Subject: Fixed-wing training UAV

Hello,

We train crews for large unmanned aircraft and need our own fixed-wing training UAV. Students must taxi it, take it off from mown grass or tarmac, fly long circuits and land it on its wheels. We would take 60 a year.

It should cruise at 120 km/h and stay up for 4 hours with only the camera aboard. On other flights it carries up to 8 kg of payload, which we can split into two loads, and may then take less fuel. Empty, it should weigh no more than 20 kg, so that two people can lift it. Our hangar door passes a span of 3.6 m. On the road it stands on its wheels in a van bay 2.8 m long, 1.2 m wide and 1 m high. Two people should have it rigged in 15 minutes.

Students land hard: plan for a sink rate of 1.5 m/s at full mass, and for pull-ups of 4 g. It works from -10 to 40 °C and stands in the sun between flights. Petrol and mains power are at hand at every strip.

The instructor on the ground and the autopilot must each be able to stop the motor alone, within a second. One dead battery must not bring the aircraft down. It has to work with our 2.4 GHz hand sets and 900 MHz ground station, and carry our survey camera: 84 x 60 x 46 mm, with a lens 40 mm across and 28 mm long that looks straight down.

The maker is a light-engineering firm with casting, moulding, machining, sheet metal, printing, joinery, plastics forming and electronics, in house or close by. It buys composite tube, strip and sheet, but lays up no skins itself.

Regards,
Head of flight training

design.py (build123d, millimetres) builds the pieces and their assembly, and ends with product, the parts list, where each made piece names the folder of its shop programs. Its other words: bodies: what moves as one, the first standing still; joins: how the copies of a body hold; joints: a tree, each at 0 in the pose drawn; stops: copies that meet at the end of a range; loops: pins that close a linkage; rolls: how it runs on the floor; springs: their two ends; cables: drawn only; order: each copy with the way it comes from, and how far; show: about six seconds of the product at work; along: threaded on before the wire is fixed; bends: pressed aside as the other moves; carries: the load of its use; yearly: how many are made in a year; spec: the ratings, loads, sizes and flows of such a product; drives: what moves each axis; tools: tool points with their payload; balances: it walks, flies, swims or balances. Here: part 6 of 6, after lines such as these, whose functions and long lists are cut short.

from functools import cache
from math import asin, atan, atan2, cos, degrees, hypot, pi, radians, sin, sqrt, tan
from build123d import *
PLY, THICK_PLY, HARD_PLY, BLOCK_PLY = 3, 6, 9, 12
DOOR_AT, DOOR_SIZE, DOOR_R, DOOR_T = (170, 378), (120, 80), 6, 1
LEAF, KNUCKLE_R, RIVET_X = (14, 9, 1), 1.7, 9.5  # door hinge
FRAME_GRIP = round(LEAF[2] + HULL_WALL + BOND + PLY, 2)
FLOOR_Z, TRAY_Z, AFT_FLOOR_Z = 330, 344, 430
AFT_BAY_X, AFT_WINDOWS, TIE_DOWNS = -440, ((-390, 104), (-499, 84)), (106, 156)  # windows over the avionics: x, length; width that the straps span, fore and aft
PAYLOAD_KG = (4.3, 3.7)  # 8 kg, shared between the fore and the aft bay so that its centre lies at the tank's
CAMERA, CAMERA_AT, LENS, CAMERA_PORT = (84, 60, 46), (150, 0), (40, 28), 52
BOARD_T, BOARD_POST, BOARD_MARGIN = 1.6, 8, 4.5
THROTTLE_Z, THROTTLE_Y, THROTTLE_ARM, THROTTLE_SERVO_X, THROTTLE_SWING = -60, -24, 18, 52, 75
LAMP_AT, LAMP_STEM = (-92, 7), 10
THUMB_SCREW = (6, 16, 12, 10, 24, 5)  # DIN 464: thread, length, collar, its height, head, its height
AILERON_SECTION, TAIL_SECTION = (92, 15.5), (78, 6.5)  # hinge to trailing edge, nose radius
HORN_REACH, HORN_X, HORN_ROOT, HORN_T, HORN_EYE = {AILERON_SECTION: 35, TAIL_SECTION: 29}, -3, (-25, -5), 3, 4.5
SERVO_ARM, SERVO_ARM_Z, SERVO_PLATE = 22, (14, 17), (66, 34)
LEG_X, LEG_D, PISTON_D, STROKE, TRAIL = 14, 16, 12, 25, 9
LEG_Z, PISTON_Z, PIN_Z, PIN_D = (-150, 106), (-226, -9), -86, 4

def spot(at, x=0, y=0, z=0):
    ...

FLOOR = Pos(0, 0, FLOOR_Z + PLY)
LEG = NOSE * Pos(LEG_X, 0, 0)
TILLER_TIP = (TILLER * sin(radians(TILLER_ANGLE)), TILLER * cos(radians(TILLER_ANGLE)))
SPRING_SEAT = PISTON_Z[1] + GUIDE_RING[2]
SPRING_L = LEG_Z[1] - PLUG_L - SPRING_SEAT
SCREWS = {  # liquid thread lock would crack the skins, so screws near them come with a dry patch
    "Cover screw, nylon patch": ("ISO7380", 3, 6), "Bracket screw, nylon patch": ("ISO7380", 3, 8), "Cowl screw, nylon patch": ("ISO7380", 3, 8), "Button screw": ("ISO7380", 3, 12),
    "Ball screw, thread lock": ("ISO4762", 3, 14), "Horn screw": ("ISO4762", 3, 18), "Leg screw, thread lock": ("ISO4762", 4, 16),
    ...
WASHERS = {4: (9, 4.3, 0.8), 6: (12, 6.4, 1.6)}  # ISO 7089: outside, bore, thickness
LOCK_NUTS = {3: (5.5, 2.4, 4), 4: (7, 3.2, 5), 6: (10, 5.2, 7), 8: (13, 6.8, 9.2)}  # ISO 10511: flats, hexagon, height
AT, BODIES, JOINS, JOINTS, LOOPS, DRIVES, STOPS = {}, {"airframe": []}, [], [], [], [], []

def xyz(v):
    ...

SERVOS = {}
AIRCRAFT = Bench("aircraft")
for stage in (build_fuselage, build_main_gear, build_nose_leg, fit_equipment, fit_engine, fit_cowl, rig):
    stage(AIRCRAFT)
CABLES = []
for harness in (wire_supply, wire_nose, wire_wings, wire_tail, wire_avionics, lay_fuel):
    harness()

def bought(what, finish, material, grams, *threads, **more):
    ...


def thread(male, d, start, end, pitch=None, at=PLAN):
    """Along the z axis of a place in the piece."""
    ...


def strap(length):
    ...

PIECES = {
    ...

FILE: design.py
    "Autopilot": bought("fixed-wing autopilot 5 V 3 W", "#404040 paint", "aluminium", 110),
    "Receiver": bought("2.4 GHz receiver 5 V 0.4 W", "black plastic", "ABS", 15),
    "Telemetry radio": bought("900 MHz telemetry radio 5 V 2 W", "aluminium", "aluminium", 20),
    "Airspeed sensor": bought("airspeed and barometric sensor with total and static port, 5 V 0.05 W", "black plastic", "ABS", 6),
    "GPS aerial": bought("satellite receiver with aerial 5 V 0.3 W", "white plastic", "ABS", 30),
    "Compass": bought("satellite receiver with compass 5 V 0.3 W", "white plastic", "ABS", 20),
    "Telemetry aerial": bought("900 MHz stub aerial on an SMA bulkhead socket", "white plastic", "ABS", 10, thread(True, 6.35, 0, -9, 0.7)),
    "Tip lamp": bought("LED position lamp 7.4 V 0.5 W", "#a01820 plastic", "PC", 12, thread(True, LAMP_STEM, 0, -12, 1)),
    "Wing socket": bought("circular panel socket 16 mm, 4 poles, 5 A", "nickel", "zinc", 12, thread(True, 16, -7, -14, 1)),
    "Wing plug": bought("circular cable plug 16 mm, 4 poles, 5 A", "nickel", "zinc", 16, thread(False, 16, -7, -14, 1)),
    "Pitot probe": bought("pitot-static probe 6 x 237, two nipples", "aluminium", "aluminium", 12),
    "Pitot cover": bought("pitot cover with streamer", "black rubber", "rubber", 6),
    "Streamer": bought("pitot cover with streamer", "#e03040 fabric", "fabric", 2),
    "Header tank": bought("header tank 100 mL for petrol, centre pick-up, capped bleed nipple", "white plastic", "HDPE", 25),
    "Bung": bought("expanding tank bung 25 with three brass tubes", "black rubber", "rubber FKM", 18),
    "Pick-up": bought("fuel pick-up with filter", "brass", "brass", 14),
    "Filler": bought("self-sealing fuel filler valve M10 x 1, FKM face seal", "aluminium", "aluminium", 4, thread(True, 10, 0, -8, 1)),
    "Vent": bought("fuel vent fitting M6 with spout, FKM face seal", "aluminium", "aluminium", 3, thread(True, 6, 0, -8)),
    "Header strap": strap(200), "Camera strap": strap(300), "Battery strap": strap(250), "Ignition strap": strap(300),
    **{name: {"bought": f"{kind} {'' if kind == 'TAPPING' else 'M'}{d}x{length}"} for name, (kind, d, length) in SCREWS.items()},
    **{f"Lock nut M{d}": {"bought": f"ISO10511 M{d}"} for d in LOCK_NUTS},
    **{f"Washer M{d}": {"bought": f"ISO7089 M{d}"} for d in WASHERS},
    "Switch nut": bought("panel nut M12 x 0.75", "nickel", "brass", 1.2, thread(False, 12, 0, 2.5, 0.75)),
    "Lamp nut": bought("panel nut M10 x 1", "nickel", "brass", 2, thread(False, LAMP_STEM, 0, 3, 1)),
    "Filler nut, nylon patch": bought("panel nut M10 x 1", "nickel", "brass", 2, thread(False, 10, 0, 3, 1)),
    "Vent nut, nylon patch": {"bought": "ISO4035 M6"},
    "Wing bolt, nylon patch": bought("knurled thumb screw M6 x 16, with collar, head 24 x 15", "stainless steel", "stainless steel 303", 29, thread(True, 6, 0, -THUMB_SCREW[1])),
    "Gate nut": bought("tee nut M4 x 6.5, four prongs, steel", "zinc steel", "mild steel", 1.6, thread(False, 4, -5.5, 1)),
    "Aerial nut": bought("panel nut 1/4-36", "brass", "brass", 0.4, thread(False, 6.35, 0, 2, 0.7)),
    "Board post": bought("hexagon standoff M3 x 8", "brass", "brass", 1.3, thread(False, 3, 0, BOARD_POST)),
    "Tee nut": bought("tee nut M6 x 9, four prongs, steel", "zinc steel", "mild steel", 3.8, thread(False, 6, -7.7, 1.3)),
    "Insert M4": {"bought": "INSERT M4x8"},
    "Friction washer": bought("rubber washer 7 x 3.1 x 1", "black rubber", "rubber EPDM", 0.04),
    "Lead bush": bought("nylon cable bush 14 x 12 x 4", "white plastic", "PA6", 0.2),
    "Rod nut": {"bought": "ISO4032 M3"},
    "Mount rubber": bought("stepped isolator bush 22 x 8 x 4, collar 16 x 4, 40 Shore", "black rubber", "rubber NBR", 2.4),
    "Mount washer": bought("snubbing washer 22 x 5.3 x 1.5", "zinc steel", "steel", 4.2),
    "Axle washer": bought("large washer ISO 7093 M5", "zinc steel", "steel", 1.2),
    "Cowl washer": bought("large washer ISO 7093 M3", "stainless steel", "stainless steel 304", 0.35),
    "End rib washer": bought("thick washer DIN 7349 M4, 12 x 1.6", "zinc steel", "steel", 1.2),
    "Guide pin": {"bought": f"ISO2338 {PIN_D}x{LEG_D}"},
    "Frame rivet": {"bought": f"RIVET 2x{FRAME_GRIP}"},
    "Door rivet": {"bought": f"RIVET 2x{LEAF[2] + DOOR_T}"},
}

# A servo gives 1.1 N m for good, 3.2 at stall and 460 degrees a second; its arm and the horn or lever gear that down, or up at the throttle
LEVERS = {"aileron": HORN_REACH[AILERON_SECTION], "elevator": HORN_REACH[TAIL_SECTION], "rudder": HORN_REACH[TAIL_SECTION], "steering": TILLER_TIP[1], "throttle": THROTTLE_ARM}
for name, parts in SERVOS.items():
    ratio = LEVERS[name.split()[-1]] / SERVO_ARM
    DRIVES.append({"joint": name, "by": parts, "rated": round(1.1 * ratio, 1), "peak": round(3.2 * ratio, 1), "speed": round(460 / ratio)})

product = {
    "name": "Fixed-wing training UAV",
    "yearly": 60,
    "pieces": PIECES,
    "bodies": BODIES,
    "joins": JOINS,
    "joints": JOINTS,
    "loops": LOOPS,
    "stops": STOPS,
    "springs": [{"copy": "Leg spring-1", "from": ["nose spring", xyz(spot(LEG, z=SPRING_SEAT))], "to": ["steering", xyz(spot(LEG, z=SPRING_SEAT + SPRING_L))]}],
    "drives": DRIVES,
    "bends": [["Leg buffer-1", "Rod bush-1"]],
    # Empty, fuelled or with its 8 kg in both bays, the aircraft balances 95 to 115 behind the leading edge
    "tools": [{"on": floor, "at": xyz(at), "payload_kg": kg} for floor, at, kg in zip(("Payload floor-1", "Aft floor-1"), (spot(FLOOR, *CAMERA_AT), (AFT_BAY_X, 0, AFT_FLOOR_Z + THICK_PLY)), PAYLOAD_KG)],
    "balances": True,
    "rolls": {"along": [1, 0, 0], "wheels": [["left wheel", "Main tyre-1"], ["right wheel", "Main tyre-2"], ["nose wheel", "Nose tyre-1"]]},
    # Servo rail: packs 1 and 2, 7.4 V 20 A each, each through its own pole of the servo switch, XT30 plug and ideal diode; no fuse is common to two servos.
    #   It takes 1.3 A in flight, and 28 A (14 a pack) if all seven servos stall; one pack alone bears the five flight servos at stall, 20 A.
    #   Each servo has its driver inside, and a three-core lead from its own header and 5 A fuse. Each tip lamp has a 0.5 A fuse and its own pole of the wing plug.
    # Avionics rail: both packs, 1.4 A, each through its own pole of the avionics switch, 3 A fuse and diodes, to the 5 V 3 A converter: autopilot and camera (1 A fuse).
    #   The autopilot reads each pack's voltage ahead of the diodes. It feeds and reads receiver, radio, airspeed sensor and both satellite receivers; one loom takes its pulses to the board.
    # Ignition rail: pack 3, 7.4 V, 1.1 A, with pack 2 standing by, each through its own pole of the ignition switch, then a 3 A fuse and an ideal diode on the cut-off board, to the ignition unit, which reads the Hall sensor.
    #   The third core of the autopilot's lead to that board brings back pack 3's voltage, read ahead of its diode.
    #   The board's input is a JST VH and its output a Micro-Fit, so that they can't be swapped.
    #   The cut-off board closes only while the autopilot and the receiver, each on its own lead, send pulses longer than 1.5 ms; out of range the receiver holds its last pulse, and under 10 m/s the autopilot then ends its own.
    #   Shorter pulses, none, or a line stuck high on either lead stop the engine in 0.1 s, and so does the ignition switch.
    # Every servo lead, the lamps' leads and the pitot hoses part at an in-line plug; they are drawn in one run
    "cables": CABLES,
    "order": AIRCRAFT.steps,
    "show": [
        {"move": {"pitot cover": 60}, "seconds": 0.4},
        {"move": {"left aileron": 20, "right aileron": -15, "elevator": 20, "left rudder": 25, "right rudder": -25, "steering": 30}, "seconds": 0.8},
        {"move": {"left aileron": -15, "right aileron": 20, "elevator": -20, "left rudder": -25, "right rudder": 25, "steering": -30}, "seconds": 1},
        {"move": {"left aileron": 0, "right aileron": 0, "elevator": 0, "left rudder": 0, "right rudder": 0, "steering": 0, "throttle": -35, "propeller": 720}, "seconds": 1},
        {"move": {"throttle": 37, "propeller": 2520, "roll": 250}, "seconds": 1.2, "steady": True},
        {"move": {"propeller": 6120, "roll": 1100, "elevator": 15}, "seconds": 1.6, "steady": True},
    ],
    "carries": [{"on": ["Payload floor-1"], "newtons": 80}, {"on": ["Aft floor-1"], "newtons": 40}],
    "spec": {"grams": 16000, "size": [2500, 3250, 817], "volts": 7.4, "run_hours": 4},
}
